We need a unit that goes between a robot's wrist and a grinder. The robot follows the path, and the unit floats along its own length and keeps the contact force at a set value. Our dealers sell to shops that grind and deburr castings, and they keep asking for it. Plan on 400 a year. Make cost should stay under €1,400. We're a milling and assembly shop: tooling can take a few thousand euros for the whole product, and nobody here can hand-fit or scrape parts.

It has to hold 10 to 150 N in any attitude, over 20 mm of travel, at up to 300 mm/s. Tools weigh up to 5 kg, with their centre within 80 mm of the tool face. The disc can take 100 N sideways, 150 mm below that face. If it runs off an edge at full push, nothing may break. On a stop or a power loss the tool must come off the work by itself. Keep the unit under 3.5 kg, 230 mm from face to face when fully out, and 110 x 135 mm in plan with its fittings but without plugs and hoses.

Both ends follow ISO 9409-1-50-4-M6, and the wrist is 63 mm across. The cell gives us dry air at 6 bar in a 6 mm tube, and 24 V DC, about 10 W, on an eight-pin M12 lead with RS-485 and a 0 to 10 V setpoint. Expect grinding dust, splashes and constant shaking, so IP54. Operators want to see its state from outside the fence, and our service people want to calibrate it without opening it up.

## Design

## What the grinder asks of the axis

The moving link comes to about 0.77 kg, so with a 5 kg tool the axis carries 5.77 × 9.81 = 57 N. This gives two extremes:

- Tool up, 150 N on the work: 150 + 57 = 207 N of push.
- Tool down, 10 N on the work: 57 − 10 = 47 N of lift.

The guide sees the sideways load. Its carriages sit 73 mm above the tool face, so the disc acts on a lever of 150 + 73 = 223 mm: 22.3 N m. The tool's weight adds 49 N × 153 mm = 7.5 N m.

## Air does the pushing

| Option | Result |
|---|---|
| Electric drive | 150 N × 0.3 m/s = 45 W, against a 10 W supply |
| Cylinder with return spring | The spring must lift 57 N, so the push rises to at least 264 N, or 5.4 bar of the 6 |
| Double-acting cylinder | Pushes and lifts under control; chosen |

Bore 20 has 314 mm² and would need 6.6 bar for 207 N. Bore 25 has 491 mm² and needs 4.2 bar. It gives 245 N at 5 bar, and its rod side lifts 247 N at 6 bar. A bought low-friction compact cylinder with 30 mm stroke leaves overtravel at both ends.

Force comes from two pressure sensors, not a load cell, which saves money. An accelerometer lets the controller take off the tool's weight in any attitude.

## Where the guide goes

Stacked in line, base (22), rails (100), cylinder (69), manifold with valves (31) and roof with adapter (31) make 253 mm, over the 230 limit.

Rails on both sides of the cylinder would fit: 39.5 + 2 × (13 + 7 + 4) = 87.5 mm wide. But two seats that face each other deep inside a box have to be cut with the side of a long cutter, which bends away, and we have nobody to correct them by hand.

So both rails sit behind the cylinder, on one plate. The price is an 18 mm offset between rod and tool axis, which adds 150 N × 18 mm = 2.7 N m and brings the guide to 32.5 N m.

Four size 12 carriages stand in two pairs 35 mm apart. Each sees 32.5 / 0.035 / 2 + 149 / 4 = 0.50 kN, against a rating of 2.84 kN. One rail would double that load and cut the life to an eighth. The rails are fixed and the carriages travel with the tool, so the lever stays the same over the stroke.

## The upright and its stops

One ribbed piece joins the carriages to the base. At the lower row of carriage screws it carries 28.8 N m: 28,800 × 11.4 / 5,090 = 64 MPa, against a fatigue strength of about 160 MPa. A floating coupling rated at 540 N keeps side load off the piston.

When the disc runs off an edge at 5 bar, the stops take (245 + 57) N × 25 mm = 7.6 J. Two 4 J shock absorbers catch blocks keyed to the upright, and end on metal 1 mm before the piston does. Inward, two polyurethane bumpers meet the base. A stop with the tool up can bring them (247 + 57) N × 24 mm = 7.3 J, and the piston bottoms after 4 mm of squeeze, so their spring curve has to be checked before release. Short of that, the blow bypasses the coupling both ways.

## Valves that draw the tool in

Each chamber has a fill and a vent valve. The push side's vent and the lift side's fill are normally open, so a stop or a power loss pulls the tool off the work. The valves need pressure-balanced poppets, because air enters the fill and vent valves by opposite ports.

At 300 mm/s with 4.2 bar in the push chamber, flow is 491 mm² × 300 mm/s × 5.2 = 46 l/min. Each valve passes 75 l/min at 6 bar, but less into a filled chamber. Spent air leaves through its own silencer and never enters the housing.

If the air fails, nothing holds a hanging tool. A kit for the air line therefore comes in the box: a pressure switch, then a non-return valve, a 0.4 litre store and a hand valve that lets the stored air out for service. The switch is wired into the cell's stop circuit and set at 4.5 bar, above the 4.2 bar that the push needs. Holding 57 N on the rod side's 412 mm² takes 1.4 bar, or 2 bar with a margin for friction and bellows. With 0.012 litres in the lift chamber, 0.4 × 5.5 − 0.412 × 3 = 0.96 litres of free air are left for leaks: 1.9 l/min for 30 s. The kit stands beside the robot and isn't modelled.

## Keeping dust out without spoiling 10 N

A wiper round a 320 mm edge drags 16 N at only 0.05 N/mm, more than the lowest set force. A rubber bellows with a 0.8 mm wall should add about 0.3 N/mm, which the controller takes off by position. Its 2.6 mm lips sit in 2 mm grooves. Two silencers and a sintered vent in the base let it breathe. Foam gaskets seal cover and cap.

## Getting it on the wrist

The wrist's screws have to go in from the unit's side, where the housing is closed. A separate adapter is therefore bolted to the wrist first. The housing goes over it and takes four M6 from above, outside a 78 mm circle and clear of the 63 mm wrist.

## Materials and processes

A cast housing needs a mould, still needs its seats milled, and can leak through pores where air runs in the roof. At 400 a year we mill from stock and spend the tooling money on the bellows.

| Piece | Material | Process and what it asks |
|---|---|---|
| Housing | 6061-T6 | Milled from bar; R8.5 corners in the deep room |
| Robot adapter, tool base | 6061-T6 | Milled from plate; reamed locating holes |
| Cover, cap | 6061-T6 | Milled, black anodised |
| Guide plate, upright | 7075-T6 | Milled; bearing seats and shoulders in one set-up |
| Manifold | 6061-T6 | Milled bar, straight drillings from five sides |
| Stop blocks | 6061-T6 | Milled flat bar |
| Bellows | Chloroprene, 40 Shore A | Pressed in a split mould; stripped off its core |
| Windows | Opal acrylic | Milled sheet, bonded from behind |
| Gaskets | Nitrile foam | Laser-cut |
| Boards | FR4 | Etched and assembled |

The waist is 9 mm deep and leaves 4 mm walls. It removes about 1,926 mm² × 99.5 mm × 2.7 g/cm³ = 0.5 kg.

Cylinder, coupling, rails, valves, sensors, absorbers, bumpers and fittings are bought.

## Leads, assembly and service

No lead or tube crosses the bellows. Two 4 mm tubes run down beside the cylinder. The control board sits on the cover, and its five plugs all differ in pole count. Calibrating the closed unit takes a socket that faces outward, so a sixth one, with five poles, looks into the service opening under the cap. Unlit windows would show nothing, so the light board has a lamp behind each: green when ready, red on a fault. Slack in the leads lets the cover come about 80 mm off while plugged in.

1. Fit absorbers, inlet and connector, then the leak-tested manifold and the cylinder through the front. Screw in the coupling and the bumpers from below.
2. Build the guide on the bench. Tighten the right carriages first, and the left ones after running the slide.
3. Push the guide in from below, then dowel and screw it from the rear.
4. Fit stop blocks and tubes, then the base, then stretch the bellows into its grooves.
5. Close the cover, calibrate through the service opening, and fit the cap.

Every socket-head screw has a locking patch against the shaking.

## Check against the brief

| Target | Verdict |
|---|---|
| 10 to 150 N, any attitude | Push (207 of 245 N) and lift (47 of 247 N) suffice. Accuracy near 10 N to be tested: the pressure sensors don't see friction, and 0.1 bar of error is 5 N. If that is too much, a load cell has to go in |
| 20 mm travel | Met, 20 mm between the stops; carriages stay on the rails through the overtravel |
| 300 mm/s | To be tested; margin shrinks as chamber pressure nears supply. If it falls short, the valves need a larger orifice |
| 5 kg tool, 100 N at the disc | Carriages and upright hold by calculation. The 4 mm wall behind the guide is to be calculated and tested |
| Run-off at full push | 7.6 J against 8 J at 5 bar. At 6 bar it is 352 N × 25 mm = 8.8 J, over the rating, so the controller caps the push chamber at 5 bar; to be tested. The 5% to spare assumes that the absorbers share evenly, so stronger ones or a cap nearer 4.2 bar must come first |
| Tool off the work on a stop or power loss | Met while air is on and the slide has stroke left: 247 N of lift against 57 N. Fully in, it can't draw back any further, so the robot has to keep it off that end, which the buyer has yet to confirm. Without air there is no brake: the kit's store draws the tool in and holds it, and once the store is empty a hanging tool sinks on to the absorbers. Whether it holds until the disc has stopped is to be tested. If the hose tears between store and unit, nothing holds the tool. Both cases stay open: a rod lock has to be designed in, or another way to hold the tool agreed with the buyer |
| Under 3.5 kg | 2.7 to 3.0 kg estimated; to be weighed |
| 230 mm fully out | Met, 205 mm |
| 110 x 135 mm | Met, 97.5 x 122 mm |
| ISO faces, 63 mm wrist | Met: four M6 on a 50 mm circle, 31.5 mm spigot and recess, 6 mm pin holes; housing screws outside 78 mm |
| Air and M12 connections | Met: push-in inlet for 6 mm tube, eight-pin M12 plug |
| About 10 W | Met by a limit: four 2 W coils and 2.4 W of logic would make 10.4 W at peak, so the controller holds the coils to 10 − 2.4 = 7.6 W together, or 1.9 W each. The speed test has to show that the valves still open and shut far enough |
| IP54, constant shaking | To be tested |
| Visible state, closed calibration | To be tested: the brightness of the two lit windows at the fence, and calibration through the control board's service socket, which is reached with only the cap off. Both windows face forward, so a signal for operators behind the unit has to be added |
| €1,400 at 400 a year | Not costed, the air line's kit included. The bellows mould isn't quoted against the tooling limit either; both need prices before release. Milled stock, a bought cylinder and no load cell serve it |

Some purchases are open. No supplier's valve with a balanced poppet has been chosen yet. It has to pass 75 l/min with a 2 W coil and fit the 15 mm outline that the model assumes. The air line's pressure switch, non-return valve, store and hand valve are sized, but not chosen yet either.

design.py (build123d, millimetres) builds the pieces and their assembly, and ends with product, the parts list, where each made piece names the folder of its shop programs. Its other words: bodies: what moves as one, the first standing still; joins: how the copies of a body hold; joints: a tree, each at 0 in the pose drawn; stops: copies that meet at the end of a range; cables: drawn only; order: each copy with the way it comes from, and how far; show: about six seconds of the product at work; stands: false if it is held, hung or bolted down; mounted: what a wall, door or bench holds; slings: cloth or cord fast to two bodies; in_place: wound, tied or threaded where it sits; carries: the load of its use; yearly: how many are made in a year; spec: the ratings, loads, sizes and flows of such a product; drives: what moves each axis; tools: tool points with their payload; tolerances: datums, sizes and fits that matter, by piece. Part 1 of 2:

FILE: design.py
"""Active force-controlled compliance unit for robot grinding: one pneumatic slide between the robot's wrist and the tool."""
import math

from build123d import *


UP, DOWN, FRONT, REAR, LEFT, RIGHT = (0, 0, 1), (0, 0, -1), (0, -1, 0), (0, 1, 0), (-1, 0, 0), (1, 0, 0)
ABOVE, BELOW = (Align.CENTER, Align.CENTER, Align.MIN), (Align.CENTER, Align.CENTER, Align.MAX)
SIDES = (-1, 1)

# Threads and fasteners
G1_8, G1_4 = 9.73, 13.157  # ISO 228 pipe threads, major diameter
PITCH = {2.5: 0.45, 3: 0.5, 4: 0.7, 5: 0.8, 6: 1, 10: 1, 12: 1, G1_8: 0.907, G1_4: 1.337}  # M10 and M12 are fine threads
TAP_DRILL = {2.5: 2.05, 3: 2.5, 4: 3.3, 5: 4.2, 6: 5, 10: 9, 12: 11, G1_8: 8.8, G1_4: 11.8}
CLEARANCE = {2.5: 2.9, 3: 3.4, 4: 4.5, 5: 5.5, 6: 6.6}
COUNTERBORE = {2.5: 5, 3: 6, 4: 8, 5: 9.5, 6: 11}
SCREW_HEAD = {2.5: (4.5, 2), 3: (5.5, 2.5), 4: (7, 3), 5: (8.5, 4), 6: (10, 5)}  # ISO 4762: head diameter, key size
THIN_NUT_AF, THIN_NUT_H = 14, {10: 3, 12: 2}
DOWEL_D, DOWEL_L, DOWEL_HOLE, DOWEL_SLOT = 4, 12, 7, 5.5
DOWEL_SEAT = 3.98  # reamed undersize: the m6 pins are 0.016 to 0.032 tight
LEAD_IN, REAMER_ROOM = 0.4, 0.6

# The axis
STROKE = 20  # drawn at mid-stroke
AXIS_Y = 3  # the robot face and the tool face share this line

# ISO 9409-1-50-4-M6: the tool face is the half that a wrist has, the robot adapter the half that a tool has
FLANGE_CIRCLE, FLANGE_THREAD, FLANGE_DEPTH, FLANGE_DRILL = 50, 6, 10, 12
FLANGE_PILOT, FLANGE_PILOT_DEPTH, FLANGE_PIN, FLANGE_PIN_DEPTH = 31.5, 6.5, 6, 7
*FLANGE_BOLTS, FLANGE_PIN_AT = [(FLANGE_CIRCLE / 2 * math.cos(math.radians(a)), AXIS_Y + FLANGE_CIRCLE / 2 * math.sin(math.radians(a))) for a in (0, 90, 180, 270, 225)]

# Robot adapter: it is bolted to the wrist first; the housing goes over it, and is screwed on outside a circle of 78
ADAPTER_W, ADAPTER_D, ADAPTER_T, ADAPTER_PLAY, ADAPTER_SINK = 80, 74, 12, 0.2, 6.5
SPIGOT_D, SPIGOT_H = FLANGE_PILOT - 0.02, 3
ADAPTER_SCREW_X, ADAPTER_SCREW_Y, ADAPTER_DOWEL_Y = 33, 30, -10  # the dowels lie off the middle, so it goes on one way round only
ADAPTER_SCREWS = [(i * ADAPTER_SCREW_X, AXIS_Y + j * ADAPTER_SCREW_Y) for i in SIDES for j in SIDES]
ADAPTER_DOWELS = [(s * ADAPTER_SCREW_X, ADAPTER_DOWEL_Y) for s in SIDES]

# Bellows: its lips are stretched into a groove round the housing and one round the base
BELLOWS_H, BELLOWS_W, BELLOWS_R = 27, 90, 7
BELLOWS_BAND, BELLOWS_FOLDS, BELLOWS_TUCK = 4, 3, 2.5
FOLD_OUT, FOLD_IN, FOLD_R = 45.5, 38, 0.8  # middle of the wall, before the folds are rounded
BELLOWS_WALL = 0.8  # 40 Shore A: 0.3 N/mm, which the controller takes off by the position it reads
LIP_T, LIP_HUG, LIP_LEAD = 2.6, 0.6, 0.9
NECK_H, NECK_R, RIM_H, RIM_W = 2, 3, 1.5, 2.5  # each groove is a neck under a rim
COLLAR_H = NECK_H + RIM_H
HOUSING_NECK, BASE_NECK = (80, 80, 0), (80, 76.5, 1.75)  # width, depth and y of the middle

# Tool base: heights from the tool face
WIDTH, CORNER_R = 90, 6
BASE_D, BASE_H, BASE_EDGE = 84, 22, 0.8
BASE_FRONT, BASE_TOP = AXIS_Y - BASE_D / 2, BASE_H + COLLAR_H
BREATHER_Z, BREATHER_PITCH = 10, 40
BREATHER_YS = [AXIS_Y + s * BREATHER_PITCH / 2 for s in SIDES]
SILENCER_AF, SILENCER_HEX, SILENCER_D, SILENCER_H, SILENCER_MESH = 16, 3.5, 15.5, 7.5, 12
BREATHER_STEM, BREATHER_THREAD, BREATHER_DRILL = 7, 9, 11.5
VENT_STEM, VENT_THREAD, VENT_DRILL, VENT_RISER_D, VENT_RISER_Y = 6, 8, 10, 6, -29.5
DECK_Z = 19.5  # floor of the tray, on which the upright stands
BASE_SEAT = {3: 10.5, 5: 12.5}  # depth of the counterbores by screw size
COUPLING_W, COUPLING_DEPTH, COUPLING_PLAY, COUPLING_Z, CYLINDER_Y = 28, 13, 0.15, 17.5, -15
# Pockets by their middle, size, corner radius and the height of their floor
TRAY = ((0, BASE_NECK[2]), (73, 69.5), 6.5, DECK_Z)
GUIDE_WELL = ((0, 28.5), (66, 11), 3.2, 14)
RAIL_WELLS = [((s * 22.5, 22.5), (26, 12), 3.2, 7.5) for s in SIDES]  # the rear silencer opens into the right one
RISER = ((33.2, BREATHER_YS[0]), (5.6, 14), 2.6, BREATHER_Z)  # from the front silencer
COUPLING_SEAT = ((0, CYLINDER_Y), (COUPLING_W + 2 * COUPLING_PLAY, COUPLING_DEPTH + 2 * COUPLING_PLAY), 3.2, COUPLING_Z)

# Housing: heights from its lower edge
HOUSING_Z = BASE_H + BELLOWS_H
HOUSING_H, TOP_R, HALF, HOUSING_EDGE = 146, 3, WIDTH / 2, 0.5
WAIST_Z0, WAIST_Z1, WAIST_FRONT, WAIST_DEPTH, WAIST_R, WAIST_EDGE = 12, 111.5, -26, 9, 6, 0.8
WAIST = HALF - WAIST_DEPTH  # the waist runs round the rear
WALL = 4
ROOM = WAIST - WALL
FLOOR_Z, ROOF_Z, ROOM_R, FLOOR_R, FLOOR_R_END = 13, 115, 8.5, 6.5, 8
FLOOR_T, UNDERSIDE, ADAPTER_Z = FLOOR_Z + COLLAR_H, HOUSING_Z - COLLAR_H, HOUSING_H - ADAPTER_T
ADAPTER_SEAT = (ADAPTER_W + 2 * ADAPTER_PLAY, ADAPTER_D + 2 * ADAPTER_PLAY, CORNER_R + ADAPTER_PLAY)
GUIDE_WAY_Y, GUIDE_WAY_DEPTH, GUIDE_WAY_R = 4, 25.5, 3.2  # opening in the floor
LIGHT_ROOM_Z0, LIGHT_ROOM_Z1, LIGHT_ROOM_Y, LIGHT_ROOM_R = 100, 116.5, -33, 3.2
ROD_WAY = 20
INLET_Y, INLET_Z, INLET_D, INLET_PROUD = 11, 121.5, 12, 2
INLET_BODY, INLET_SOCKET, INLET_THREAD, INLET_DRILL, ROOF_WAY = 16.5, 12.5, 8, 10, 5
INLET_SEAT = HALF + INLET_PROUD - INLET_BODY
CONNECTOR_X, CONNECTOR_Z, CONNECTOR_L, CONNECTOR_D = 21.5, 76, 26, 12.5
CONNECTOR_AF, CONNECTOR_FLANGE, CONNECTOR_TAIL, CONNECTOR_RING, CONNECTOR_RING_SEAT = 17, 3.5, 8, (12, 1.5), 15.8
CONNECTOR_BORE, CONNECTOR_MOUTH, PIN_CIRCLE = 9.6, 10, 5.5  # M12 A-coded
PIN_ANGLES = [math.radians(90 + (k + 0.5) * 360 / 7) for k in range(7)]
CONNECTOR_PINS = [(0, 0), *[(PIN_CIRCLE / 2 * math.cos(a), PIN_CIRCLE / 2 * math.sin(a)) for a in PIN_ANGLES]]
SMALL_THREAD, SMALL_DRILL = 7, 8.5  # blind M2.5 holes

# Cover: x across and y up from its middle, z outward from the housing's front
COVER_W, COVER_H, COVER_R, COVER_Z, COVER_PLAY = 77, 122, 3, 67.5, 0.15
COVER_T, GASKET_T, GASKET_SET = 4, 1.5, 1  # cover and cap seat on metal, and squeeze their foam by a third
GASKET_W, GASKET_H, GASKET_R = 75.5, 119, COVER_R + COVER_PLAY
GASKET_SEAT = -HALF + COVER_T + GASKET_SET
COVER_SCREWS = [(s * x, y) for s in SIDES for x, y in ((29.5, 53.5), (35, 19.5), (33.5, -52.5))]
COVER_SINK = 2.7
CROWN_H, CROWN_FLAT, CROWN_REACH, CROWN_STRAIGHT = 5, 2, 36, 28
CROWN_ARC = ((CROWN_REACH - CROWN_FLAT) ** 2 + CROWN_H**2) / (4 * CROWN_H)  # radius of the crest and of the hollow round it
WINDOW_L, WINDOW_W, WINDOW_PITCH, WINDOW_Y = 14.5, 7.5, 54.5, 44.5
WINDOW_X = WINDOW_PITCH / 2
WINDOW_RIM, WINDOW_RIM_T, WINDOW_PLAY = 1, 1.5, 0.1
CAP_W, CAP_H, CAP_R, CAP_FACE, CAP_EDGE, CAP_SINK, CAP_PLAY = 30, 27, 6, 15, 2, 3.2, 0.2
CAP_SEAT, CAP_RIM, CAP_THREAD, CAP_DRILL = 1, 1, 4, 4.7
CAP_T = CAP_FACE - CAP_SEAT
CAP_GASKET = (CAP_W - 2 * CAP_RIM, CAP_H - 2 * CAP_RIM, CAP_R - CAP_RIM)
CAP_PITCH_X, CAP_PITCH_Y = 19.5, 14
CAP_SCREWS = [(i * CAP_PITCH_X / 2, j * CAP_PITCH_Y / 2) for i in SIDES for j in SIDES]
SERVICE_W, SERVICE_H, SERVICE_R, CAP_HOLLOW = 14, 6, 2.2, 6  # opening for the service header
GROOVE_W, GROOVE_R, GROOVE_FLOOR, GROOVE_Y0, GROOVE_Y1 = 10, 3, 1.2, 14.7, 26.5
CLAMP_SCREW_Y, CLAMP_SCREW_SEAT = 29.5, 0.6  # screw and pin hole for a service lead's clamp
CLAMP_PIN_Y, CLAMP_PIN_D, CLAMP_PIN_FLOOR = 40, 3, -2
CLAMP_THREAD, CLAMP_DRILL = 3.7, 4.4
BLIND_BOSS_H, BLIND_BOSSES = 1, [*CAP_SCREWS, (0, CLAMP_SCREW_Y)]  # they keep these holes from breaking through

# Boards: x and y as seen from inside the housing
BOARD_W, BOARD_H, BOARD_T, BOARD_R, BOARD_HOLE = 56, 64, 1.6, 2, 2.7
BOARD_SCREWS = [(i * 24, j * 28) for i in SIDES for j in SIDES]
BOSS_D, BOARD_BOSS_H, LIGHT_BOSS_H, BOSS_THREAD, BOSS_DRILL = 6, 1.5, 3, 4.1, 4.8
LIGHT_BOARD_W, LIGHT_BOARD_H, LIGHT_BOARD_Y = 62, 11, 42.5
LIGHT_SCREWS = [(s * 14, 0) for s in SIDES]
LAMP_W, LAMP_D, LAMP_H = 3.5, 2.8, 1.9  # one behind each window
SERVICE_POLES = 5  # this socket looks forward, into the service opening; no other has five poles
# poles, x, y: no two sockets have the same number of poles, and all stand above the cylinder
SOCKETS = {"Supply": (8, -15.5, 19.5), "Valve": (9, 0, 19.5), "Pressure": (6, -5.5, 27.5), "Position": (4, 15.5, 27.5), "Light": (3, 5.5, 27.5)}
SOCKET_PITCH, SOCKET_DEPTH, SOCKET_H, PLUG_TOP = 1.25, 4.25, 4.05, 7.3  # JST GH

# Cylinder, ISO 21287, bore 25; from mid-stroke its piston has 16 to go outward and 14 inward
CYLINDER_E, CYLINDER_L, CYLINDER_BORE, CYLINDER_CAP, PISTON_OUT, PISTON_IN = 39.5, 69, 25, 12, 16, 14
CYLINDER_HOLES, CYLINDER_PORT, CYLINDER_SINK = 26, 6, 9
ROD_D, ROD_OUT, ROD_THREAD = 10, 5 + PISTON_IN, 12
CYLINDER_SCREWS = [(i * CYLINDER_HOLES / 2, j * CYLINDER_HOLES / 2) for i in SIDES for j in SIDES]
CYLINDER_Z = HOUSING_Z + FLOOR_Z
ROD_END, PISTON_T = CYLINDER_Z - ROD_OUT, CYLINDER_L - 2 * CYLINDER_CAP - PISTON_OUT - PISTON_IN
PISTON_Z = CYLINDER_CAP + PISTON_OUT + PISTON_T / 2
COUPLING_FLANGE, COUPLING_H, COUPLING_D, COUPLING_R, COUPLING_SCREW_X, COUPLING_STUD, LOCKNUT_H = 5, 16, 12.5, 3.5, 10, 9, 3
COUPLING_BALL_D, COUPLING_BALL_Z = 9, 10
COUPLING_SCREWS = [(s * COUPLING_SCREW_X, CYLINDER_Y) for s in SIDES]

# Position sensor: it lies in a slot of the cylinder and reads the piston's magnet, touching nothing that moves
SENSOR_L, SENSOR_W, SENSOR_T, SENSOR_SLOT_Y, SENSOR_SLOT_MOUTH, SENSOR_SLOT_LIP = 35, 5, 4, 7.5, 3.2, 1.2
SENSOR_X = (SENSOR_T - CYLINDER_E) / 2 + SENSOR_SLOT_LIP

# Guide: two size 12 miniature rails, each against a shoulder of one rib; the carriages stay on them to both ends of the overtravel
RAIL_L, RAIL_W, RAIL_H, RAIL_PITCH, RAIL_SINK, RAIL_X, RAIL_Z = 100, 12, 8, 25, 4.5, 17, 72
RAIL_HOLES = [(k - 1.5) * RAIL_PITCH for k in range(4)]
CARRIAGE_L, CARRIAGE_BLOCK, CARRIAGE_W, CARRIAGE_TOP, CARRIAGE_GAP, CARRIAGE_PITCH, CARRIAGE_Z = 34.7, 21.7, 27, 13, 3, 35, 73
CARRIAGE_HOLES = [(i * 7.5, j * 10) for i in SIDES for j in SIDES]  # along and across the rail
CARRIAGE_ZS = [CARRIAGE_Z + s * CARRIAGE_PITCH / 2 for s in SIDES]
GUIDE_L, GUIDE_W, GUIDE_T, GUIDE_RIB_H, GUIDE_EDGE = 86, 60, 6, 2, 1.5
GUIDE_SHOULDER = RAIL_X - RAIL_W / 2
GUIDE_SCREW_X, GUIDE_FIXING_ZS = 26, (6, 61)
GUIDE_FIXING_YS = [HOUSING_Z + z - RAIL_Z for z in GUIDE_FIXING_ZS]
RAIL_SEAT = ROOM - GUIDE_T
UPRIGHT_Y = RAIL_SEAT - CARRIAGE_TOP

# Upright: a plate with a rib, on a foot with toe and heel; heights from the foot, y from the face that bears on the carriages
UPRIGHT_W, UPRIGHT_T, UPRIGHT_H, UPRIGHT_SINK, UPRIGHT_ROOT_R = 62, 7, 83.5, 4, 2
RIB_D, RIB_R, RIB_PLAY = 9.5, 4.2, 0.3
RIB_SIDES = (CARRIAGE_W / 2 - RAIL_X + RIB_PLAY, RAIL_X - CARRIAGE_W / 2)  # the right carriages bear on it, the left ones find their own place
FOOT_W, TOE_D, TOE_H, HEEL_H, FOOT_THREAD, FOOT_DRILL = 20, 20.5, 11.5, 15.5, 10.5, 12
TOE_SCREWS, HEEL_SCREWS = [[(s * 5.5, y) for s in SIDES] for y in (-15.5, -1)]
UPRIGHT_DOWELS = [(s * 20, -UPRIGHT_T / 2) for s in SIDES]
UPRIGHT_SCREWS = [(s * RAIL_X + across, z + along - DECK_Z) for s in SIDES for z in CARRIAGE_ZS for along, across in CARRIAGE_HOLES]
FOOT_SCREWS, FOOT_DOWELS = [[(x, UPRIGHT_Y + y) for x, y in spots] for spots in (TOE_SCREWS + HEEL_SCREWS, UPRIGHT_DOWELS)]

# End stops, for the rated push with a 5 kg tool through the whole stroke; none of the blow passes the coupling
STOP_X, STOP_Z = 26, CARRIAGE_ZS[1] - DECK_Z
STOP_W, STOP_D, STOP_ABOVE, STOP_BELOW = 8, 13.5, 9, 5.5
KEYWAY_W, KEYWAY_DEPTH, KEY_PLAY = 7, 1.5, 0.1
ABSORBER_D, ABSORBER_L, ABSORBER_STROKE, ABSORBER_ROD, ABSORBER_CAP_D, ABSORBER_CAP_H = 10, 32.5, 5, 3, 6, 3
ABSORBERS = [(s * STOP_X, -3) for s in SIDES]
ABSORBER_Z = DECK_Z + STOP_Z - STOP_BELOW - STROKE / 2 - ABSORBER_CAP_H - ABSORBER_STROKE
BUMPER_D, BUMPER_STUD, BUMPER_THREAD, BUMPER_DRILL = 16, 8, 9.2, 10.5
BUMPER_H = UNDERSIDE - DECK_Z - STROKE / 2
BUMPERS = [(s * 23, -19) for s in SIDES]

# Manifold: heights from the valves' face. Each chamber has a fill valve and a vent valve: push on the left, lift on the right
MANIFOLD_W, MANIFOLD_Y0, MANIFOLD_Y1, MANIFOLD_H, GALLERY_Z = CYLINDER_E, -8, 31.5, 12, 5
MANIFOLD_Z = HOUSING_Z + ROOF_Z - MANIFOLD_H
OUTLET_Y, FILL_Y, VENT_Y = 1, 8.5, 24
MANIFOLD_SCREWS, MANIFOLD_SINK, MANIFOLD_THREAD, MANIFOLD_DRILL = [(s * 14.5, 17.5) for s in SIDES], 6.5, 8.6, 9.7
PORT_THREAD, PORT_DRILL, GALLERY_D, PORT_D = 6.2, 7.5, 3, 2
COMMON_D, COMMON_DEPTH = 9.5, 3  # one hollow under the roof feeds both fill valves, another takes the air of both vent valves
MANIFOLD_RING, MANIFOLD_RING_SEAT, RING_DEPTH = (10, 1.5), 13, 1.15
VALVE_RING, VALVE_RING_SEAT, VALVE_RING_DEPTH = (3, 1), 5, 0.78
VALVE_X, VALVE_W, VALVE_L, VALVE_H, VALVE_BODY, VALVE_COIL = 0.3, 15, 31, 19, 12.5, 15  # the coils lie outward
VALVE_SINK, VALVE_THREAD, VALVE_DRILL = 4, 5.7, 6.5
COMMON_X, GALLERY_X = 3.5, 9.5  # a valve's two ports
VALVE_SCREWS = [(5.5, s * 4.5) for s in SIDES]
VALVE_SCREW_HOLES = [(s * x, row + y) for s in SIDES for row in (FILL_Y, VENT_Y) for x, y in VALVE_SCREWS]
COMMON_PORTS, GALLERY_PORTS = [[(s * x, row) for s in SIDES for row in (FILL_Y, VENT_Y)] for x in (COMMON_X, GALLERY_X)]
PRESSURE_SENSOR_L = 12
ELBOW_AXIS, ELBOW_H, ELBOW_REACH, ELBOW_GRIP, ELBOW_TILT = 5, 10, 15, 12, 40
TUBE_D, TUBE_BORE, TUBE_BEND, TUBE_Y = 4, 2.5, 11, -29
CAP_PORT_Z, ROD_PORT_Z = CYLINDER_Z + CYLINDER_L - CYLINDER_PORT, CYLINDER_Z + CYLINDER_PORT
TILTED = (0, -math.sin(math.radians(ELBOW_TILT)), math.cos(math.radians(ELBOW_TILT)))

# Harness: each lead has two turns of slack above the cylinder, so that the cover comes 80 mm off while it is plugged in
WIRE_D, WIRE_COLOURS = 0.9, ("red", "black", "white", "blue", "green", "yellow", "grey", "brown", "violet")
LOOP_Y, LOOP_Z, LOOP_R = -10.5, 142, 7
THREE_WIRES, FOUR_WIRES = [(0.5, -0.3), (0, 0.6), (-0.5, -0.3)], [(0.5, 0.5), (-0.5, 0.5), (0.5, -0.5), (-0.5, -0.5)]
EIGHT_WIRES = sorted(((x / 2, y / 2) for x, y in CONNECTOR_PINS), reverse=True)
VALVE_LEAD_X, VALVE_LEAD_Z = 15, MANIFOLD_Z - VALVE_COIL - 1
CLIP_PAD, CLIP_WALL, CLIP_BORE, CLIP_L, CLIP_Y, CLIP_Z = 10, 1, 4.2, 5, 12, 128
CLIP_X = ROOM - CLIP_WALL - CLIP_BORE / 2


def at(point, axis, x_dir=None):
    """A place whose z points along axis."""
    return Plane(point, x_dir=x_dir, z_dir=axis).location


def facing(axis, points):
    """Places for holes in a face that looks along axis."""
    return Locations(*[at(p, axis) for p in points])


def bore(d, depth):
    Cylinder(d / 2, depth, align=BELOW, mode=Mode.SUBTRACT)


def tapped(d, thread, drill):
    bore(d, thread)
    bore(TAP_DRILL[d], drill)


def counterbored(d, sink, depth):
    bore(CLEARANCE[d], depth)
    bore(COUNTERBORE[d], sink)


def reamed(d, depth):
    """A fitting hole with its lead-in, drilled a little deeper than it is reamed."""
    bore(d, depth)
    if d <= FLANGE_PIN:
        bore(round(d - 0.2, 1), depth + REAMER_ROOM)
    Cone(d / 2, d / 2 + LEAD_IN, LEAD_IN, align=BELOW, mode=Mode.SUBTRACT)


def dowel_slot(depth):
    """The second of two dowels sits in a slot; this one runs along x, and its mouth lies on z = 0."""
    with BuildPart() as slot:
        for mouth, length, taper in ((0, depth, 0), (2 * LEAD_IN, LEAD_IN, 45)):
            with BuildSketch():
                SlotOverall(DOWEL_SLOT + mouth, DOWEL_D + mouth)
            extrude(amount=length, taper=taper)
    return slot.part


def collar(neck, z, way):
    """The groove for a lip of the bellows: a neck that stands on the face at z, and a rim over it."""
    width, depth, y = neck
    with BuildPart() as groove:
        for start, height, grow in ((0, NECK_H, 0), (NECK_H, RIM_H, RIM_W)):
            with BuildSketch(Plane.XY.offset(z + way * start)):
                with Locations((0, y)):
                    RectangleRounded(width + 2 * grow, depth + 2 * grow, NECK_R + grow)
            extrude(amount=way * height)
    return groove.part


# ---------------------------------------------------------------- made pieces


def waist_cut():
    """What the waist takes out of the housing's block."""
    far = WIDTH
    with BuildPart() as cut:
        with BuildSketch(Plane.XY.offset(WAIST_Z0)) as plan:
            with Locations((0, WAIST_FRONT)):
                Rectangle(2 * far, far, align=(Align.CENTER, Align.MIN))
                Rectangle(2 * WAIST, WAIST - WAIST_FRONT, align=(Align.CENTER, Align.MIN), mode=Mode.SUBTRACT)
            fillet(plan.vertices().filter_by_position(Axis.Y, WAIST, WAIST), CORNER_R)
        extrude(amount=WAIST_Z1 - WAIST_Z0)
        inner = cut.edges().filter_by_position(Axis.X, -far, far, (False, False)).filter_by_position(Axis.Y, WAIST_FRONT, WAIST)
        rims = inner.filter_by(Axis.Z, reverse=True) + inner.filter_by(Axis.Z).group_by(Axis.Y)[0]
        fillet(rims, WAIST_R)
    return cut.part


def make_housing():
    with BuildPart() as housing:
        with BuildSketch():
            RectangleRounded(WIDTH, WIDTH, CORNER_R)
        extrude(amount=HOUSING_H)
        fillet(housing.edges().group_by(Axis.Z)[-1], TOP_R)
        chamfer(housing.edges().group_by(Axis.Z)[0], HOUSING_EDGE)
        add(waist_cut(), mode=Mode.SUBTRACT)
        rim = housing.edges(Select.NEW).filter_by(lambda edge: max(abs(edge.position_at(0.5).X), edge.position_at(0.5).Y) > HALF - CORNER_R / 3)
        chamfer(rim, WAIST_EDGE)
        # seats of the cover and its gasket, and the room behind them
        front = Plane.XZ.offset(HALF)
        with BuildSketch(front):
            with Locations((0, COVER_Z)):
                RectangleRounded(COVER_W + 2 * COVER_PLAY, COVER_H + 2 * COVER_PLAY, COVER_R + COVER_PLAY)
        extrude(amount=-COVER_T, mode=Mode.SUBTRACT)
        chamfer(housing.faces().sort_by(Axis.Y)[0].inner_wires()[0].edges(), HOUSING_EDGE)
        with BuildSketch(front):
            with Locations((0, COVER_Z)):
                RectangleRounded(GASKET_W, GASKET_H, GASKET_R)
        extrude(amount=-(HALF + GASKET_SEAT), mode=Mode.SUBTRACT)
        for z0, z1, radius, end in ((FLOOR_Z, ROOF_Z, ROOM_R, ROOM), (FLOOR_Z, COVER_Z, FLOOR_R, FLOOR_R_END), (LIGHT_ROOM_Z0, LIGHT_ROOM_Z1, LIGHT_ROOM_R, LIGHT_ROOM_Y)):
            with BuildSketch(front):
                with Locations((0, (z0 + z1) / 2)):
                    RectangleRounded(2 * ROOM, z1 - z0, radius)
            extrude(amount=-(HALF + end), mode=Mode.SUBTRACT)
        with facing(FRONT, [(x, GASKET_SEAT, COVER_Z + z) for x, z in COVER_SCREWS]):
            tapped(2.5, SMALL_THREAD, SMALL_DRILL)
        # floor: groove of the bellows, ways for guide and rod, seats of cylinder, shock absorbers and bumpers
        add(collar(HOUSING_NECK, 0, -1))
        with BuildSketch(Plane.XY.offset(-COLLAR_H)):
            with Locations((0, (GUIDE_WAY_Y + ROOM) / 2)):
                RectangleRounded(2 * ROOM, ROOM - GUIDE_WAY_Y, GUIDE_WAY_R)
        extrude(amount=GUIDE_WAY_DEPTH, mode=Mode.SUBTRACT)
        with facing(DOWN, [(0, CYLINDER_Y, -COLLAR_H)]):
            bore(ROD_WAY, FLOOR_T)
        with facing(DOWN, [(x, CYLINDER_Y + y, -COLLAR_H) for x, y in CYLINDER_SCREWS]):
            counterbored(5, CYLINDER_SINK, FLOOR_T)
        with facing(DOWN, [(x, y, -COLLAR_H) for x, y in ABSORBERS]):
            bore(ABSORBER_D, FLOOR_T + FLOOR_R)
        with facing(DOWN, [(x, y, -COLLAR_H) for x, y in BUMPERS]):
            tapped(4, BUMPER_THREAD, BUMPER_DRILL)
        # rear wall: guide screws, dowels and connector
        with facing(REAR, [(x, HALF, GUIDE_FIXING_ZS[0]) for x in (-GUIDE_SCREW_X, 0, GUIDE_SCREW_X)]):
            bore(COUNTERBORE[4], WAIST_DEPTH)
        with facing(REAR, [(s * GUIDE_SCREW_X, WAIST, z) for s in SIDES for z in GUIDE_FIXING_ZS]):
            bore(CLEARANCE[4], WALL)
        with facing(REAR, [(0, WAIST, z) for z in GUIDE_FIXING_ZS]):
            reamed(DOWEL_SEAT, WALL)
        with facing(REAR, [(CONNECTOR_X, WAIST, CONNECTOR_Z)]):
            bore(12, WALL)
        # roof: seat of the adapter and manifold screws
        with BuildSketch(Plane.XY.offset(HOUSING_H)):
            with Locations((0, AXIS_Y)):
                RectangleRounded(*ADAPTER_SEAT)
        extrude(amount=-ADAPTER_T, mode=Mode.SUBTRACT)
        chamfer(housing.faces().sort_by(Axis.Z)[-1].inner_wires()[0].edges(), LEAD_IN)
        with facing(UP, [(x, y, ADAPTER_Z) for x, y in ADAPTER_SCREWS]):
            tapped(FLANGE_THREAD, FLANGE_DEPTH, FLANGE_DRILL)
        with facing(UP, [(x, y, ADAPTER_Z) for x, y in ADAPTER_DOWELS]):
            reamed(DOWEL_SEAT, DOWEL_L / 2)
        with facing(UP, [(x, y, ADAPTER_Z) for x, y in MANIFOLD_SCREWS]):
            counterbored(4, MANIFOLD_SINK, ADAPTER_Z - ROOF_Z)
        # the air's way down from the G1/8 inlet, and the spent air's way up and out to a G1/4 port at the rear
        with facing(UP, [(0, y, ADAPTER_Z) for y in (INLET_Y, VENT_Y)]):
            tapped(5, PORT_DRILL, ADAPTER_Z - ROOF_Z)
        with facing(RIGHT, [(HALF, INLET_Y, INLET_Z)]):
            bore(INLET_SOCKET, HALF - INLET_SEAT)
        with facing(RIGHT, [(INLET_SEAT, INLET_Y, INLET_Z)]):
            tapped(G1_8, INLET_THREAD, INLET_DRILL)
            bore(ROOF_WAY, INLET_SEAT + ROOF_WAY / 2)
        with facing(REAR, [(0, HALF, INLET_Z)]):
            tapped(G1_4, BREATHER_THREAD, BREATHER_DRILL)
            bore(ROOF_WAY, HALF - VENT_Y + ROOF_WAY / 2)
    return housing.part


def make_robot_adapter():
    with BuildPart() as adapter:
        with BuildSketch():
            with Locations((0, AXIS_Y)):
                RectangleRounded(ADAPTER_W, ADAPTER_D, CORNER_R)
        extrude(amount=ADAPTER_T)
        chamfer(adapter.edges().filter_by(Axis.Z, reverse=True), LEAD_IN)
        # ISO 9409-1-50-4-M6: spigot 31.5 h7, four holes for the wrist's M6 screws with their heads sunk underneath, pin hole 6 H7
        with Locations((0, AXIS_Y, ADAPTER_T)):
            Cylinder(SPIGOT_D / 2, SPIGOT_H, align=ABOVE)
        chamfer(adapter.edges().group_by(Axis.Z)[-1], LEAD_IN)
        with facing(DOWN, [(x, y, 0) for x, y in FLANGE_BOLTS]):
            counterbored(FLANGE_THREAD, ADAPTER_SINK, ADAPTER_T)
        with facing(UP, [(*FLANGE_PIN_AT, ADAPTER_T)]):
            reamed(FLANGE_PIN, FLANGE_PIN_DEPTH)
        with facing(UP, [(x, y, ADAPTER_T) for x, y in ADAPTER_SCREWS]):
            counterbored(FLANGE_THREAD, ADAPTER_SINK, ADAPTER_T)
        with facing(DOWN, [(*ADAPTER_DOWELS[0], 0)]):
            reamed(DOWEL_D, DOWEL_HOLE)
        with Locations(ADAPTER_DOWELS[1]):
            add(dowel_slot(DOWEL_HOLE), mode=Mode.SUBTRACT)
    return adapter.part


def make_tool_base():
    with BuildPart() as base:
        with BuildSketch():
            with Locations((0, AXIS_Y)):
                RectangleRounded(WIDTH, BASE_D, CORNER_R)
        extrude(amount=BASE_H)
        chamfer(base.edges().group_by(Axis.Z)[0], BASE_EDGE)
        add(collar(BASE_NECK, BASE_H, 1))
        for middle, size, radius, floor in (TRAY, GUIDE_WELL, *RAIL_WELLS, RISER, COUPLING_SEAT):
            with BuildSketch(Plane.XY.offset(floor)):
                with Locations(middle):
                    RectangleRounded(*size, radius)
            extrude(amount=BASE_TOP - floor, mode=Mode.SUBTRACT)
        # ISO 9409-1-50-4-M6: recess 31.5 H7, four M6, pin hole 6 H7
        with facing(DOWN, [(0, AXIS_Y, 0)]):
            reamed(FLANGE_PILOT, FLANGE_PILOT_DEPTH)
        with facing(DOWN, [(x, y, 0) for x, y in FLANGE_BOLTS]):
            tapped(FLANGE_THREAD, FLANGE_DEPTH, FLANGE_DRILL)
        with facing(DOWN, [(*FLANGE_PIN_AT, 0)]):
            reamed(FLANGE_PIN, FLANGE_PIN_DEPTH)
        for size, spots in ((3, COUPLING_SCREWS), (5, FOOT_SCREWS)):
            with facing(DOWN, [(x, y, 0) for x, y in spots]):
                counterbored(size, BASE_SEAT[size], DECK_Z)
        with facing(UP, [(x, y, DECK_Z) for x, y in FOOT_DOWELS]):
            reamed(DOWEL_SEAT, DOWEL_L / 2)
        # G1/4 ports through which the bellows breathes
        with facing(RIGHT, [(HALF, y, BREATHER_Z) for y in BREATHER_YS]):
            tapped(G1_4, BREATHER_THREAD, BREATHER_DRILL)
        with facing(FRONT, [(0, BASE_FRONT, BREATHER_Z)]):
            tapped(G1_4, VENT_THREAD, VENT_DRILL)
        with facing(UP, [(0, VENT_RISER_Y, DECK_Z)]):
            bore(VENT_RISER_D, DECK_Z - BREATHER_Z)
    return base.part


def crown():
    """The cover's swell: a crest that fades into the plate through a hollow of the same radius."""
    with BuildPart() as swell:
        with BuildSketch() as top:
            SlotCenterToCenter(CROWN_STRAIGHT, 2 * CROWN_FLAT, rotation=90)
        extrude(amount=CROWN_H)
        with BuildSketch(Plane.XZ):
            with BuildLine():
                turn = ((CROWN_FLAT + CROWN_REACH) / 2, CROWN_H / 2)
                TangentArc((CROWN_FLAT, CROWN_H), turn, tangent=(1, 0))
                TangentArc((CROWN_REACH, 0), turn, tangent=(-1, 0))
                Polyline((CROWN_REACH, 0), (CROWN_FLAT, 0), (CROWN_FLAT, CROWN_H))
            make_face()
        sweep(path=top.wire())
    return swell.part


def make_cover():
    back = -COVER_T
    bosses = ((BOARD_BOSS_H, BOARD_SCREWS), (LIGHT_BOSS_H, [(x, LIGHT_BOARD_Y + y) for x, y in LIGHT_SCREWS]))
    with BuildPart() as cover:
        with BuildSketch():
            RectangleRounded(COVER_W, COVER_H, COVER_R)
        extrude(amount=back)
        add(crown())
        with BuildSketch(Plane.XY.offset(CAP_SEAT)):
            RectangleRounded(CAP_W + 2 * CAP_PLAY, CAP_H + 2 * CAP_PLAY, CAP_R + CAP_PLAY)
        extrude(amount=CROWN_H, mode=Mode.SUBTRACT)
        with BuildPart(mode=Mode.SUBTRACT) as groove:
            with Locations((0, (GROOVE_Y0 + GROOVE_Y1) / 2, GROOVE_FLOOR)):
                Box(GROOVE_W, GROOVE_Y1 - GROOVE_Y0, 2 * CROWN_H, align=ABOVE)
            fillet(groove.edges(), GROOVE_R)
        with BuildSketch(Plane.XY.offset(back)):
            RectangleRounded(SERVICE_W, SERVICE_H, SERVICE_R)
            with Locations(*[(s * WINDOW_X, WINDOW_Y) for s in SIDES]):
                SlotOverall(WINDOW_L, WINDOW_W)
        extrude(amount=COVER_T + CROWN_H, mode=Mode.SUBTRACT)
        with BuildSketch(Plane.XY.offset(back)):
            with Locations(*[(s * WINDOW_X, WINDOW_Y) for s in SIDES]):
                SlotOverall(WINDOW_L + 2 * WINDOW_RIM, WINDOW_W + 2 * WINDOW_RIM)
        extrude(amount=WINDOW_RIM_T, mode=Mode.SUBTRACT)
        with facing(UP, [(x, y, CROWN_H) for x, y in COVER_SCREWS]):
            counterbored(2.5, CROWN_H + COVER_SINK, CROWN_H + COVER_T)
        with Locations(*[(x, y, back) for x, y in BLIND_BOSSES]):
            Cylinder(BOSS_D / 2, BLIND_BOSS_H, align=BELOW)
        with facing(UP, [(x, y, CAP_SEAT) for x, y in CAP_SCREWS]):
            tapped(3, CAP_THREAD, CAP_DRILL)
        with facing(UP, [(0, CLAMP_SCREW_Y, CROWN_H)]):
            bore(COUNTERBORE[2.5], CROWN_H - CLAMP_SCREW_SEAT)
        with facing(UP, [(0, CLAMP_SCREW_Y, CLAMP_SCREW_SEAT)]):
            tapped(2.5, CLAMP_THREAD, CLAMP_DRILL)
        with facing(UP, [(0, CLAMP_PIN_Y, CROWN_H)]):
            bore(CLAMP_PIN_D, CROWN_H - CLAMP_PIN_FLOOR)
        for height, spots in bosses:  # standoffs of the boards
            with facing(DOWN, [(x, y, back - height) for x, y in spots]):
                Cylinder(BOSS_D / 2, height, align=BELOW)
                tapped(2.5, BOSS_THREAD, BOSS_DRILL)
    return cover.part


def make_cap():
    with BuildPart() as cap:
        with BuildSketch():
            RectangleRounded(CAP_W, CAP_H, CAP_R)
        extrude(amount=CAP_T)
        fillet(cap.edges().group_by(Axis.Z)[-1], CAP_EDGE)
        with BuildSketch():
            RectangleRounded(*CAP_GASKET)
        extrude(amount=GASKET_SET, mode=Mode.SUBTRACT)
        with BuildSketch():
            RectangleRounded(SERVICE_W, SERVICE_H, SERVICE_R)
        extrude(amount=CAP_HOLLOW, mode=Mode.SUBTRACT)
        with facing(UP, [(x, y, CAP_T) for x, y in CAP_SCREWS]):
            counterbored(3, CAP_SINK, CAP_T)
    return cap.part


def make_light_window():
    length, width = WINDOW_L - 2 * WINDOW_PLAY, WINDOW_W - 2 * WINDOW_PLAY
    with BuildPart() as window:
        with BuildSketch():
            SlotOverall(length + 2 * WINDOW_RIM, width + 2 * WINDOW_RIM)
        extrude(amount=WINDOW_RIM_T)
        with BuildSketch():
            SlotOverall(length, width)
        extrude(amount=COVER_T)
    return window.part


def make_cover_gasket():
    with BuildPart() as gasket:
        with BuildSketch():
            RectangleRounded(GASKET_W, GASKET_H, GASKET_R)
            with Locations((0, (FLOOR_Z + LIGHT_ROOM_Z1) / 2 - COVER_Z)):
                RectangleRounded(2 * ROOM, LIGHT_ROOM_Z1 - FLOOR_Z, FLOOR_R, mode=Mode.SUBTRACT)
            with Locations(*COVER_SCREWS):
                Circle(CLEARANCE[2.5] / 2, mode=Mode.SUBTRACT)
        extrude(amount=GASKET_T)
    return gasket.part


def make_cap_gasket():
    with BuildPart() as gasket:
        with BuildSketch():
            RectangleRounded(*CAP_GASKET)
            RectangleRounded(SERVICE_W, SERVICE_H, SERVICE_R, mode=Mode.SUBTRACT)
            with Locations(*CAP_SCREWS):
                Circle(CLEARANCE[3] / 2, mode=Mode.SUBTRACT)
        extrude(amount=GASKET_T)
    return gasket.part


def make_guide_plate():
    with BuildPart() as plate:
        Box(GUIDE_W, GUIDE_L, GUIDE_T, align=ABOVE)
        chamfer(plate.edges().group_by(Axis.Z)[0], GUIDE_EDGE)
        with Locations((0, 0, GUIDE_T)):  # both rails are pressed against this rib while they are screwed down
            Box(2 * GUIDE_SHOULDER, GUIDE_L, GUIDE_RIB_H, align=ABOVE)
        with facing(UP, [(s * RAIL_X, y, GUIDE_T) for s in SIDES for y in RAIL_HOLES]):
            bore(3, GUIDE_T)
        with facing(DOWN, [(s * GUIDE_SCREW_X, y, 0) for s in SIDES for y in GUIDE_FIXING_YS]):
            bore(4, GUIDE_T)
        with facing(DOWN, [(0, GUIDE_FIXING_YS[0], 0)]):
            reamed(DOWEL_D, GUIDE_T + GUIDE_RIB_H)
        with Locations((0, GUIDE_FIXING_YS[1])):
            add(dowel_slot(GUIDE_T + GUIDE_RIB_H), rotation=(0, 0, 90), mode=Mode.SUBTRACT)
    return plate.part


def make_upright():
    left, right = RIB_SIDES
    with BuildPart() as upright:
        with Locations((0, -UPRIGHT_T / 2)):
            Box(UPRIGHT_W, UPRIGHT_T, UPRIGHT_H, align=ABOVE)
        with Locations((0, -TOE_D / 2)):
            Box(FOOT_W, TOE_D, TOE_H, align=ABOVE)
        roots = upright.edges().filter_by_position(Axis.Y, -UPRIGHT_T, -UPRIGHT_T).filter_by_position(Axis.X, -FOOT_W / 2, FOOT_W / 2)
        fillet(roots.filter_by_position(Axis.Z, 1, TOE_H), UPRIGHT_ROOT_R)
        with BuildSketch(Plane.XZ) as rib:
            Polygon((-FOOT_W / 2, 0), (FOOT_W / 2, 0), (FOOT_W / 2, HEEL_H), (right, HEEL_H), (right, UPRIGHT_H), (left, UPRIGHT_H), (left, HEEL_H), (-FOOT_W / 2, HEEL_H), align=None)
            fillet(rib.vertices().sort_by_distance((0, HEEL_H, 0))[:2], RIB_R)
        extrude(amount=-RIB_D)
        with facing(FRONT, [(x, -UPRIGHT_T, z) for x, z in UPRIGHT_SCREWS]):
            counterbored(3, UPRIGHT_SINK, UPRIGHT_T)
        with Locations((0, -UPRIGHT_T, STOP_Z)):  # keyway of the stop blocks
            Box(UPRIGHT_W, 2 * KEYWAY_DEPTH, KEYWAY_W, mode=Mode.SUBTRACT)
        with facing(FRONT, [(s * STOP_X, -UPRIGHT_T, STOP_Z) for s in SIDES]):
            bore(4, UPRIGHT_T)
        with facing(DOWN, [(x, y, 0) for x, y in TOE_SCREWS]):
            bore(5, TOE_H)
        with facing(DOWN, [(x, y, 0) for x, y in HEEL_SCREWS]):
            tapped(5, FOOT_THREAD, FOOT_DRILL)
        with facing(DOWN, [(*UPRIGHT_DOWELS[0], 0)]):
            reamed(DOWEL_D, DOWEL_HOLE)
        with Locations(UPRIGHT_DOWELS[1]):
            add(dowel_slot(DOWEL_HOLE), mode=Mode.SUBTRACT)
    return upright.part


def make_manifold():
    side = MANIFOLD_W / 2
    with BuildPart() as manifold:
        with Locations((0, (MANIFOLD_Y0 + MANIFOLD_Y1) / 2)):
            Box(MANIFOLD_W, MANIFOLD_Y1 - MANIFOLD_Y0, MANIFOLD_H, align=ABOVE)
        with facing(UP, [(0, y, MANIFOLD_H) for y in (FILL_Y, VENT_Y)]):  # supply, exhaust
            bore(MANIFOLD_RING_SEAT, RING_DEPTH)
            bore(COMMON_D, COMMON_DEPTH)
        with facing(UP, [(x, y, MANIFOLD_H) for x, y in MANIFOLD_SCREWS]):
            tapped(4, MANIFOLD_THREAD, MANIFOLD_DRILL)
        for ports, depth in ((COMMON_PORTS, MANIFOLD_H - COMMON_DEPTH), (GALLERY_PORTS, GALLERY_Z)):
            with facing(DOWN, [(x, y, 0) for x, y in ports]):
                bore(PORT_D, depth)
        with facing(DOWN, [(x, y, 0) for x, y in VALVE_SCREW_HOLES]):
            tapped(2.5, VALVE_THREAD, VALVE_DRILL)
        with facing(FRONT, [(s * GALLERY_X, MANIFOLD_Y0, GALLERY_Z) for s in SIDES]):  # a gallery for each chamber, shut by its pressure sensor
            tapped(5, PORT_THREAD, PORT_DRILL)
            bore(GALLERY_D, VENT_Y + PORT_D / 2 - MANIFOLD_Y0)
        for axis in (LEFT, RIGHT):  # outlets to the cylinder
            with facing(axis, [(axis[0] * side, OUTLET_Y, GALLERY_Z)]):
                tapped(5, PORT_THREAD, PORT_DRILL)
                bore(TUBE_BORE, side - GALLERY_X)
    return manifold.part


def lip(neck, outline, z, way):
    """A lip of the bellows, with a lead-in for its groove."""
    width, depth, y = neck
    with BuildPart() as ring:
        with BuildSketch(Plane.XY.offset(z)):
            add(outline)
            with Locations((0, y)):
                RectangleRounded(width - 2 * LIP_HUG, depth - 2 * LIP_HUG, NECK_R - LIP_HUG, mode=Mode.SUBTRACT)
        extrude(amount=way * LIP_T)
        chamfer(ring.faces().sort_by(Axis((0, 0, 0), (0, 0, way)))[-1].inner_wires()[0].edges(), LIP_LEAD)
    return ring.part


def make_bellows():
    band = (BELLOWS_W - BELLOWS_WALL) / 2
    run = (FOLD_OUT - band) / (FOLD_OUT - FOLD_IN)
    step = (BELLOWS_H - 2 * BELLOWS_BAND) / (2 * BELLOWS_FOLDS - 2 * run)
    folds = [(FOLD_IN if k % 2 else FOLD_OUT, BELLOWS_BAND + (k - run) * step) for k in range(1, 2 * BELLOWS_FOLDS)]
    heel, tuck, crest = (band - 1.5 * BELLOWS_TUCK, BELLOWS_WALL / 2), (band - BELLOWS_TUCK + FOLD_R, BELLOWS_WALL / 2), (band + FOLD_R / 2, BELLOWS_BAND - 0.2)
    lip_edge = tuck[0] + (crest[0] - tuck[0]) * (LIP_T - tuck[1]) / (crest[1] - tuck[1])
    with BuildSketch() as outline:
        RectangleRounded(2 * band, 2 * band, BELLOWS_R - BELLOWS_WALL / 2)
    with BuildSketch() as tucked:
        offset(outline.sketch, amount=-BELLOWS_TUCK)
    with BuildPart() as bellows:
        with BuildSketch(Plane.XZ):
            with BuildLine():
                FilletPolyline(heel, tuck, crest, *folds, (band, BELLOWS_H - BELLOWS_BAND), (band, BELLOWS_H), radius=FOLD_R)
            trace(line_width=BELLOWS_WALL)
            Polygon(heel, tuck, (lip_edge, LIP_T), (heel[0], LIP_T), align=None)  # root of the lower lip
        sweep(path=outline.wire(), is_frenet=False)
        add(lip(BASE_NECK, tucked.sketch, 0, 1))
        add(lip(HOUSING_NECK, outline.sketch, BELLOWS_H, -1))
    return bellows.part


def make_stop_block():
    """The origin lies on its screw's axis, in the face that bears on the upright."""
    with BuildPart() as block:
        with Locations((0, -STOP_D / 2, -STOP_BELOW)):
            Box(STOP_W, STOP_D, STOP_BELOW + STOP_ABOVE, align=ABOVE)
        Box(STOP_W, 2 * (KEYWAY_DEPTH - KEY_PLAY), KEYWAY_W - KEY_PLAY)  # the key takes the blow
        with facing(FRONT, [(0, -STOP_D, 0)]):
            bore(CLEARANCE[4], STOP_D + KEYWAY_DEPTH)
    return block.part


def bare_board(width, height, screws):
    with BuildPart() as board:
        with BuildSketch():
            RectangleRounded(width, height, BOARD_R)
            with Locations(*screws):
                Circle(BOARD_HOLE / 2, mode=Mode.SUBTRACT)
        extrude(amount=BOARD_T)
    return board.part


def make_control_board():
    return bare_board(BOARD_W, BOARD_H, BOARD_SCREWS)


def make_light_board():
    return bare_board(LIGHT_BOARD_W, LIGHT_BOARD_H, LIGHT_SCREWS)


# ---------------------------------------------------------------- bought pieces


def hexagon(across_flats):
    with BuildSketch() as sketch:
        RegularPolygon(across_flats / 2, 6, major_radius=False)
    return sketch.sketch


def make_screw(d, length):
    """ISO 4762."""
    head, key = SCREW_HEAD[d]
    with BuildPart() as screw:
        Cylinder(head / 2, d, align=ABOVE)
        chamfer(screw.edges().group_by(Axis.Z)[-1], d / 12)
        Cylinder(d / 2, length, align=BELOW)
        chamfer(screw.edges().group_by(Axis.Z)[0], 0.12 * d)
        extrude(Pos(0, 0, d) * hexagon(key), amount=-0.55 * d, mode=Mode.SUBTRACT)
    return screw.part


def make_passage_plug():
    """ISO 4026 M5 x 5."""
    with BuildPart() as plug:
        Cylinder(2.5, 5, align=BELOW)
        chamfer(plug.edges().group_by(Axis.Z)[0], 0.6)
        extrude(hexagon(2.5), amount=-2, mode=Mode.SUBTRACT)
    return plug.part

def make_dowel():
    with BuildPart() as dowel:
        Cylinder(DOWEL_D / 2, DOWEL_L, align=ABOVE)
        chamfer(dowel.edges().filter_by(GeomType.CIRCLE), LEAD_IN)
    return dowel.part


def make_nut(d, across_flats, height):
    with BuildPart() as nut:
        extrude(hexagon(across_flats), amount=height)
        Hole(d / 2)
    return nut.part


def make_o_ring(inside, cord):
    with BuildPart() as o_ring:
        Torus((inside + cord) / 2, cord / 2)
    return o_ring.part


def make_bumper():
    with BuildPart() as bumper:
        Cylinder(BUMPER_D / 2, BUMPER_H, align=ABOVE)
        fillet(bumper.edges().group_by(Axis.Z)[-1], 1.5)
        Cylinder(2, BUMPER_STUD, align=BELOW)
    return bumper.part


def make_shock_absorber():
    """Threaded from end to end; the face on which the plunger's cap stops lies on z = 0."""
    with BuildPart() as body:
        Cylinder(ABSORBER_D / 2, ABSORBER_L, align=BELOW)
        chamfer(body.edges().filter_by(GeomType.CIRCLE), 0.6)
        bore(ABSORBER_ROD + 0.1, 3 * ABSORBER_STROKE)
        extrude(Pos(0, 0, -ABSORBER_L) * hexagon(4), amount=2.5, mode=Mode.SUBTRACT)
    return body.part


def make_absorber_plunger():
    with BuildPart() as plunger:
        with Locations((0, 0, ABSORBER_STROKE)):
            Cylinder(ABSORBER_CAP_D / 2, ABSORBER_CAP_H, align=ABOVE)
            chamfer(plunger.edges().group_by(Axis.Z)[-1], 0.3)
            Cylinder(ABSORBER_ROD / 2, 3 * ABSORBER_STROKE, align=BELOW)
    return plunger.part


def make_cable_clip():
    """Its pad lies on z = 0, and the lead runs along x."""
    with BuildPart() as clip:
        with BuildSketch():
            RectangleRounded(CLIP_PAD, CLIP_PAD, 1)
        extrude(amount=CLIP_WALL)
        with BuildSketch(Plane.YZ):
            with Locations((0, CLIP_WALL + CLIP_BORE / 2)):
                Circle(CLIP_BORE / 2 + CLIP_WALL)
                Circle(CLIP_BORE / 2, mode=Mode.SUBTRACT)
                Rectangle(CLIP_BORE, WIRE_D - 0.2, align=(Align.MIN, Align.CENTER), mode=Mode.SUBTRACT)  # the wires go in one by one
        extrude(amount=CLIP_L / 2, both=True)
    return clip.part


def rail_bar(length, play):
    """The rail's section with its ball tracks, grown by the play, along x."""
    w, waist = RAIL_W / 2 + play, RAIL_W / 2 - 1 + play
    with BuildPart() as bar:
        with BuildSketch(Plane.YZ):
            with BuildLine():
                Polyline((0, -play), (w, -play), (w, 3.6), (waist, 4.6), (waist, 5.4), (w, 6.4), (w, RAIL_H - 0.4 + play), (w - 0.4, RAIL_H + play), (0, RAIL_H + play), close=True)
            make_face()
            mirror(about=Plane.YZ)
        extrude(amount=length / 2, both=True)
    return bar.part


def make_rail():
    with BuildPart() as rail:
        add(rail_bar(RAIL_L, 0))
        with Locations(*[(x, 0, RAIL_H) for x in RAIL_HOLES]):
            CounterBoreHole(1.75, 3, RAIL_SINK)
    return rail.part


def make_carriage():
    height = CARRIAGE_TOP - CARRIAGE_GAP
    with BuildPart() as carriage:
        with Locations((0, 0, CARRIAGE_GAP)):
            Box(CARRIAGE_BLOCK, CARRIAGE_W, height, align=ABOVE)
            Box(CARRIAGE_L, CARRIAGE_W - 0.8, height - 0.5, align=ABOVE)  # end caps and wipers
        add(rail_bar(CARRIAGE_L, 0.15), mode=Mode.SUBTRACT)
        with Locations(*[(x, y, CARRIAGE_TOP) for x, y in CARRIAGE_HOLES]):
            bore(3, 3.5)
    return carriage.part


def make_cylinder_body():
    """The rod's face lies on z = 0; the end caps are turned so that the ports look opposite ways."""
    half, chamber = CYLINDER_E / 2, CYLINDER_L - 2 * CYLINDER_CAP
    with BuildPart() as body:
        for z, side, height in ((0, CYLINDER_E, CYLINDER_CAP), (CYLINDER_CAP, CYLINDER_E - 0.6, chamber), (CYLINDER_L - CYLINDER_CAP, CYLINDER_E, CYLINDER_CAP)):
            with BuildSketch(Plane.XY.offset(z)):
                RectangleRounded(side, side, 4)
            extrude(amount=height)
        with Locations((0, 0, CYLINDER_L - CYLINDER_CAP)):
            bore(CYLINDER_BORE, chamber)
            bore(ROD_D + 0.1, CYLINDER_L)
        with facing(DOWN, [(x, y, 0) for x, y in CYLINDER_SCREWS]):
            tapped(5, 10, CYLINDER_L)
        with Locations((SENSOR_X, SENSOR_SLOT_Y)):
            Box(SENSOR_T, SENSOR_W, CYLINDER_L, align=ABOVE, mode=Mode.SUBTRACT)
            Box(SENSOR_W, SENSOR_SLOT_MOUTH, CYLINDER_L, align=(Align.MAX, Align.CENTER, Align.MIN), mode=Mode.SUBTRACT)
        for axis, z, inward in ((RIGHT, CYLINDER_PORT, DOWN), (LEFT, CYLINDER_L - CYLINDER_PORT, UP)):
            with facing(axis, [(axis[0] * half, 0, z)]):
                bore(5, 5)
                bore(TUBE_BORE, half - 8)
            with facing(inward, [(axis[0] * 9.5, 0, z)]):
                bore(TUBE_BORE, CYLINDER_CAP)
    return body.part


def make_cylinder_rod():
    """Rod and piston at mid-stroke, in the body's coordinates."""
    with BuildPart() as rod:
        with Locations((0, 0, -ROD_OUT)):
            Cylinder(ROD_D / 2, ROD_OUT + PISTON_Z, align=ABOVE)
        with Locations((0, 0, PISTON_Z)):
            Cylinder(CYLINDER_BORE / 2 - 0.05, PISTON_T)  # without its seals and magnet
        with Locations(*[(s * ROD_D * 0.95, 0, -ROD_OUT) for s in SIDES]):
            Box(ROD_D, ROD_D, 5, align=ABOVE, mode=Mode.SUBTRACT)  # spanner flats
        with facing(DOWN, [(0, 0, -ROD_OUT)]):
            bore(6, ROD_THREAD)
    return rod.part


def make_coupling_case():
    with BuildPart() as case:
        with BuildSketch():
            RectangleRounded(COUPLING_W, COUPLING_DEPTH, COUPLING_R)
        extrude(amount=COUPLING_FLANGE)
        Cylinder(COUPLING_D / 2, COUPLING_H, align=ABOVE)
        with Locations((0, 0, COUPLING_BALL_Z)):
            Sphere(COUPLING_BALL_D / 2 + 0.02, mode=Mode.SUBTRACT)
        with Locations((0, 0, COUPLING_H)):
            bore(7, COUPLING_H - COUPLING_BALL_Z)
        with Locations(*[(s * COUPLING_SCREW_X, 0, COUPLING_FLANGE) for s in SIDES]):
            bore(3, COUPLING_FLANGE)
    return case.part


def make_coupling_stud():
    with BuildPart() as stud:
        with Locations((0, 0, COUPLING_BALL_Z)):
            Sphere(COUPLING_BALL_D / 2)
            Cylinder(3, ROD_END - COUPLING_Z + COUPLING_STUD - COUPLING_BALL_Z, align=ABOVE)
    return stud.part


def make_position_sensor():
    """Its own set screw wedges it under the lips of the slot."""
    with BuildPart() as sensor:
        Box(SENSOR_T, SENSOR_W - 0.1, SENSOR_L)
        Box(SENSOR_T / 2 + SENSOR_SLOT_LIP + 0.5, SENSOR_SLOT_MOUTH - 0.2, SENSOR_L, align=(Align.MAX, Align.CENTER, Align.CENTER))
    return sensor.part


def make_valve():
    """A 15 mm two-way valve with a 1.2 mm orifice, 75 l/min at 6 bar. Its flange lies on z = 0, and x runs from the manifold's middle."""
    along = (Align.MIN, Align.CENTER, Align.MAX)
    with BuildPart() as valve:
        with Locations((VALVE_X, 0, -1)):
            Box(VALVE_L, VALVE_W, VALVE_COIL, align=along)
        fillet(valve.edges().filter_by(Axis.X), 1)
        with Locations((VALVE_X, 0)):
            Box(VALVE_BODY, VALVE_W, VALVE_H, align=along)
        with Locations((COMMON_X, 0), (GALLERY_X, 0)):
            bore(VALVE_RING_SEAT, VALVE_RING_DEPTH)
            bore(PORT_D, VALVE_H / 3)
        with facing(RIGHT, [(GALLERY_X + PORT_D, 0, -VALVE_H / 3)]):
            bore(GALLERY_D, GALLERY_X - COMMON_X + 2 * PORT_D)  # drawn open, without seat and armature
        with facing(DOWN, [(x, y, -VALVE_H) for x, y in VALVE_SCREWS]):
            counterbored(2.5, VALVE_SINK, VALVE_H)
    return valve.part


def m5_stem():
    """The hollow M5 stem of the small air parts."""
    Cylinder(2.5, 4, align=BELOW)
    bore(TUBE_BORE, 4)


def make_pressure_sensor():
    with BuildPart() as sensor:
        extrude(hexagon(10), amount=4)
        Cylinder(4.5, PRESSURE_SENSOR_L, align=ABOVE)
        chamfer(sensor.edges().group_by(Axis.Z)[-1], 1)
        m5_stem()
    return sensor.part


def make_elbow():
    """A push-in banjo that swivels on its hollow bolt; the tube goes in from +x."""
    with BuildPart() as elbow:
        Cylinder(4.5, ELBOW_H, align=ABOVE)
        chamfer(elbow.edges().group_by(Axis.Z)[-1], 1)
        extrude(Pos(0, 0, ELBOW_H) * hexagon(3), amount=-2, mode=Mode.SUBTRACT)
        with facing(RIGHT, [(ELBOW_REACH, 0, ELBOW_AXIS)]):
            Cylinder(3.9, ELBOW_REACH, align=BELOW)
            bore(TUBE_D, ELBOW_GRIP)  # collet, seal and release ring are drawn as one socket
            bore(TUBE_BORE, ELBOW_REACH)
        Cylinder(TUBE_BORE / 2 + 0.2, ELBOW_AXIS + 2, align=ABOVE, mode=Mode.SUBTRACT)
        m5_stem()
    return elbow.part


def make_tube(port_z):
    """From an elbow on the manifold, whose axis is the origin, forward and down to the elbow on the cylinder port at port_z."""
    port, way = Vector(0, CYLINDER_Y - OUTLET_Y, port_z - MANIFOLD_Z - GALLERY_Z), Vector(TILTED)
    start = Vector(FRONT) * (ELBOW_REACH - ELBOW_GRIP)
    with BuildPart() as tube:
        with BuildLine() as path:
            FilletPolyline(start, (0, TUBE_Y - OUTLET_Y, 0), port + way * ((TUBE_Y - CYLINDER_Y) / way.Y), port + way * (ELBOW_REACH - ELBOW_GRIP), radius=TUBE_BEND)
        with BuildSketch(Plane(start, z_dir=FRONT)):
            Circle(TUBE_D / 2)
            Circle(TUBE_BORE / 2, mode=Mode.SUBTRACT)
        sweep(path=path.wire())
    return tube.part


def make_inlet_body():
    """Round push-in fitting, G1/8, for 6 mm tube."""
    with BuildPart() as body:
        Cylinder(INLET_D / 2, INLET_BODY, align=ABOVE)
        chamfer(body.edges().group_by(Axis.Z)[-1], 0.7)
        Cylinder(G1_8 / 2, 6, align=BELOW)
        with Locations((0, 0, INLET_BODY)):
            bore(8, 6)
            bore(6.1, INLET_BODY - 2)
            bore(4.5, INLET_BODY + 6)
        with Locations((0, 0, INLET_BODY - 3)):
            bore(9, 3)
    return body.part
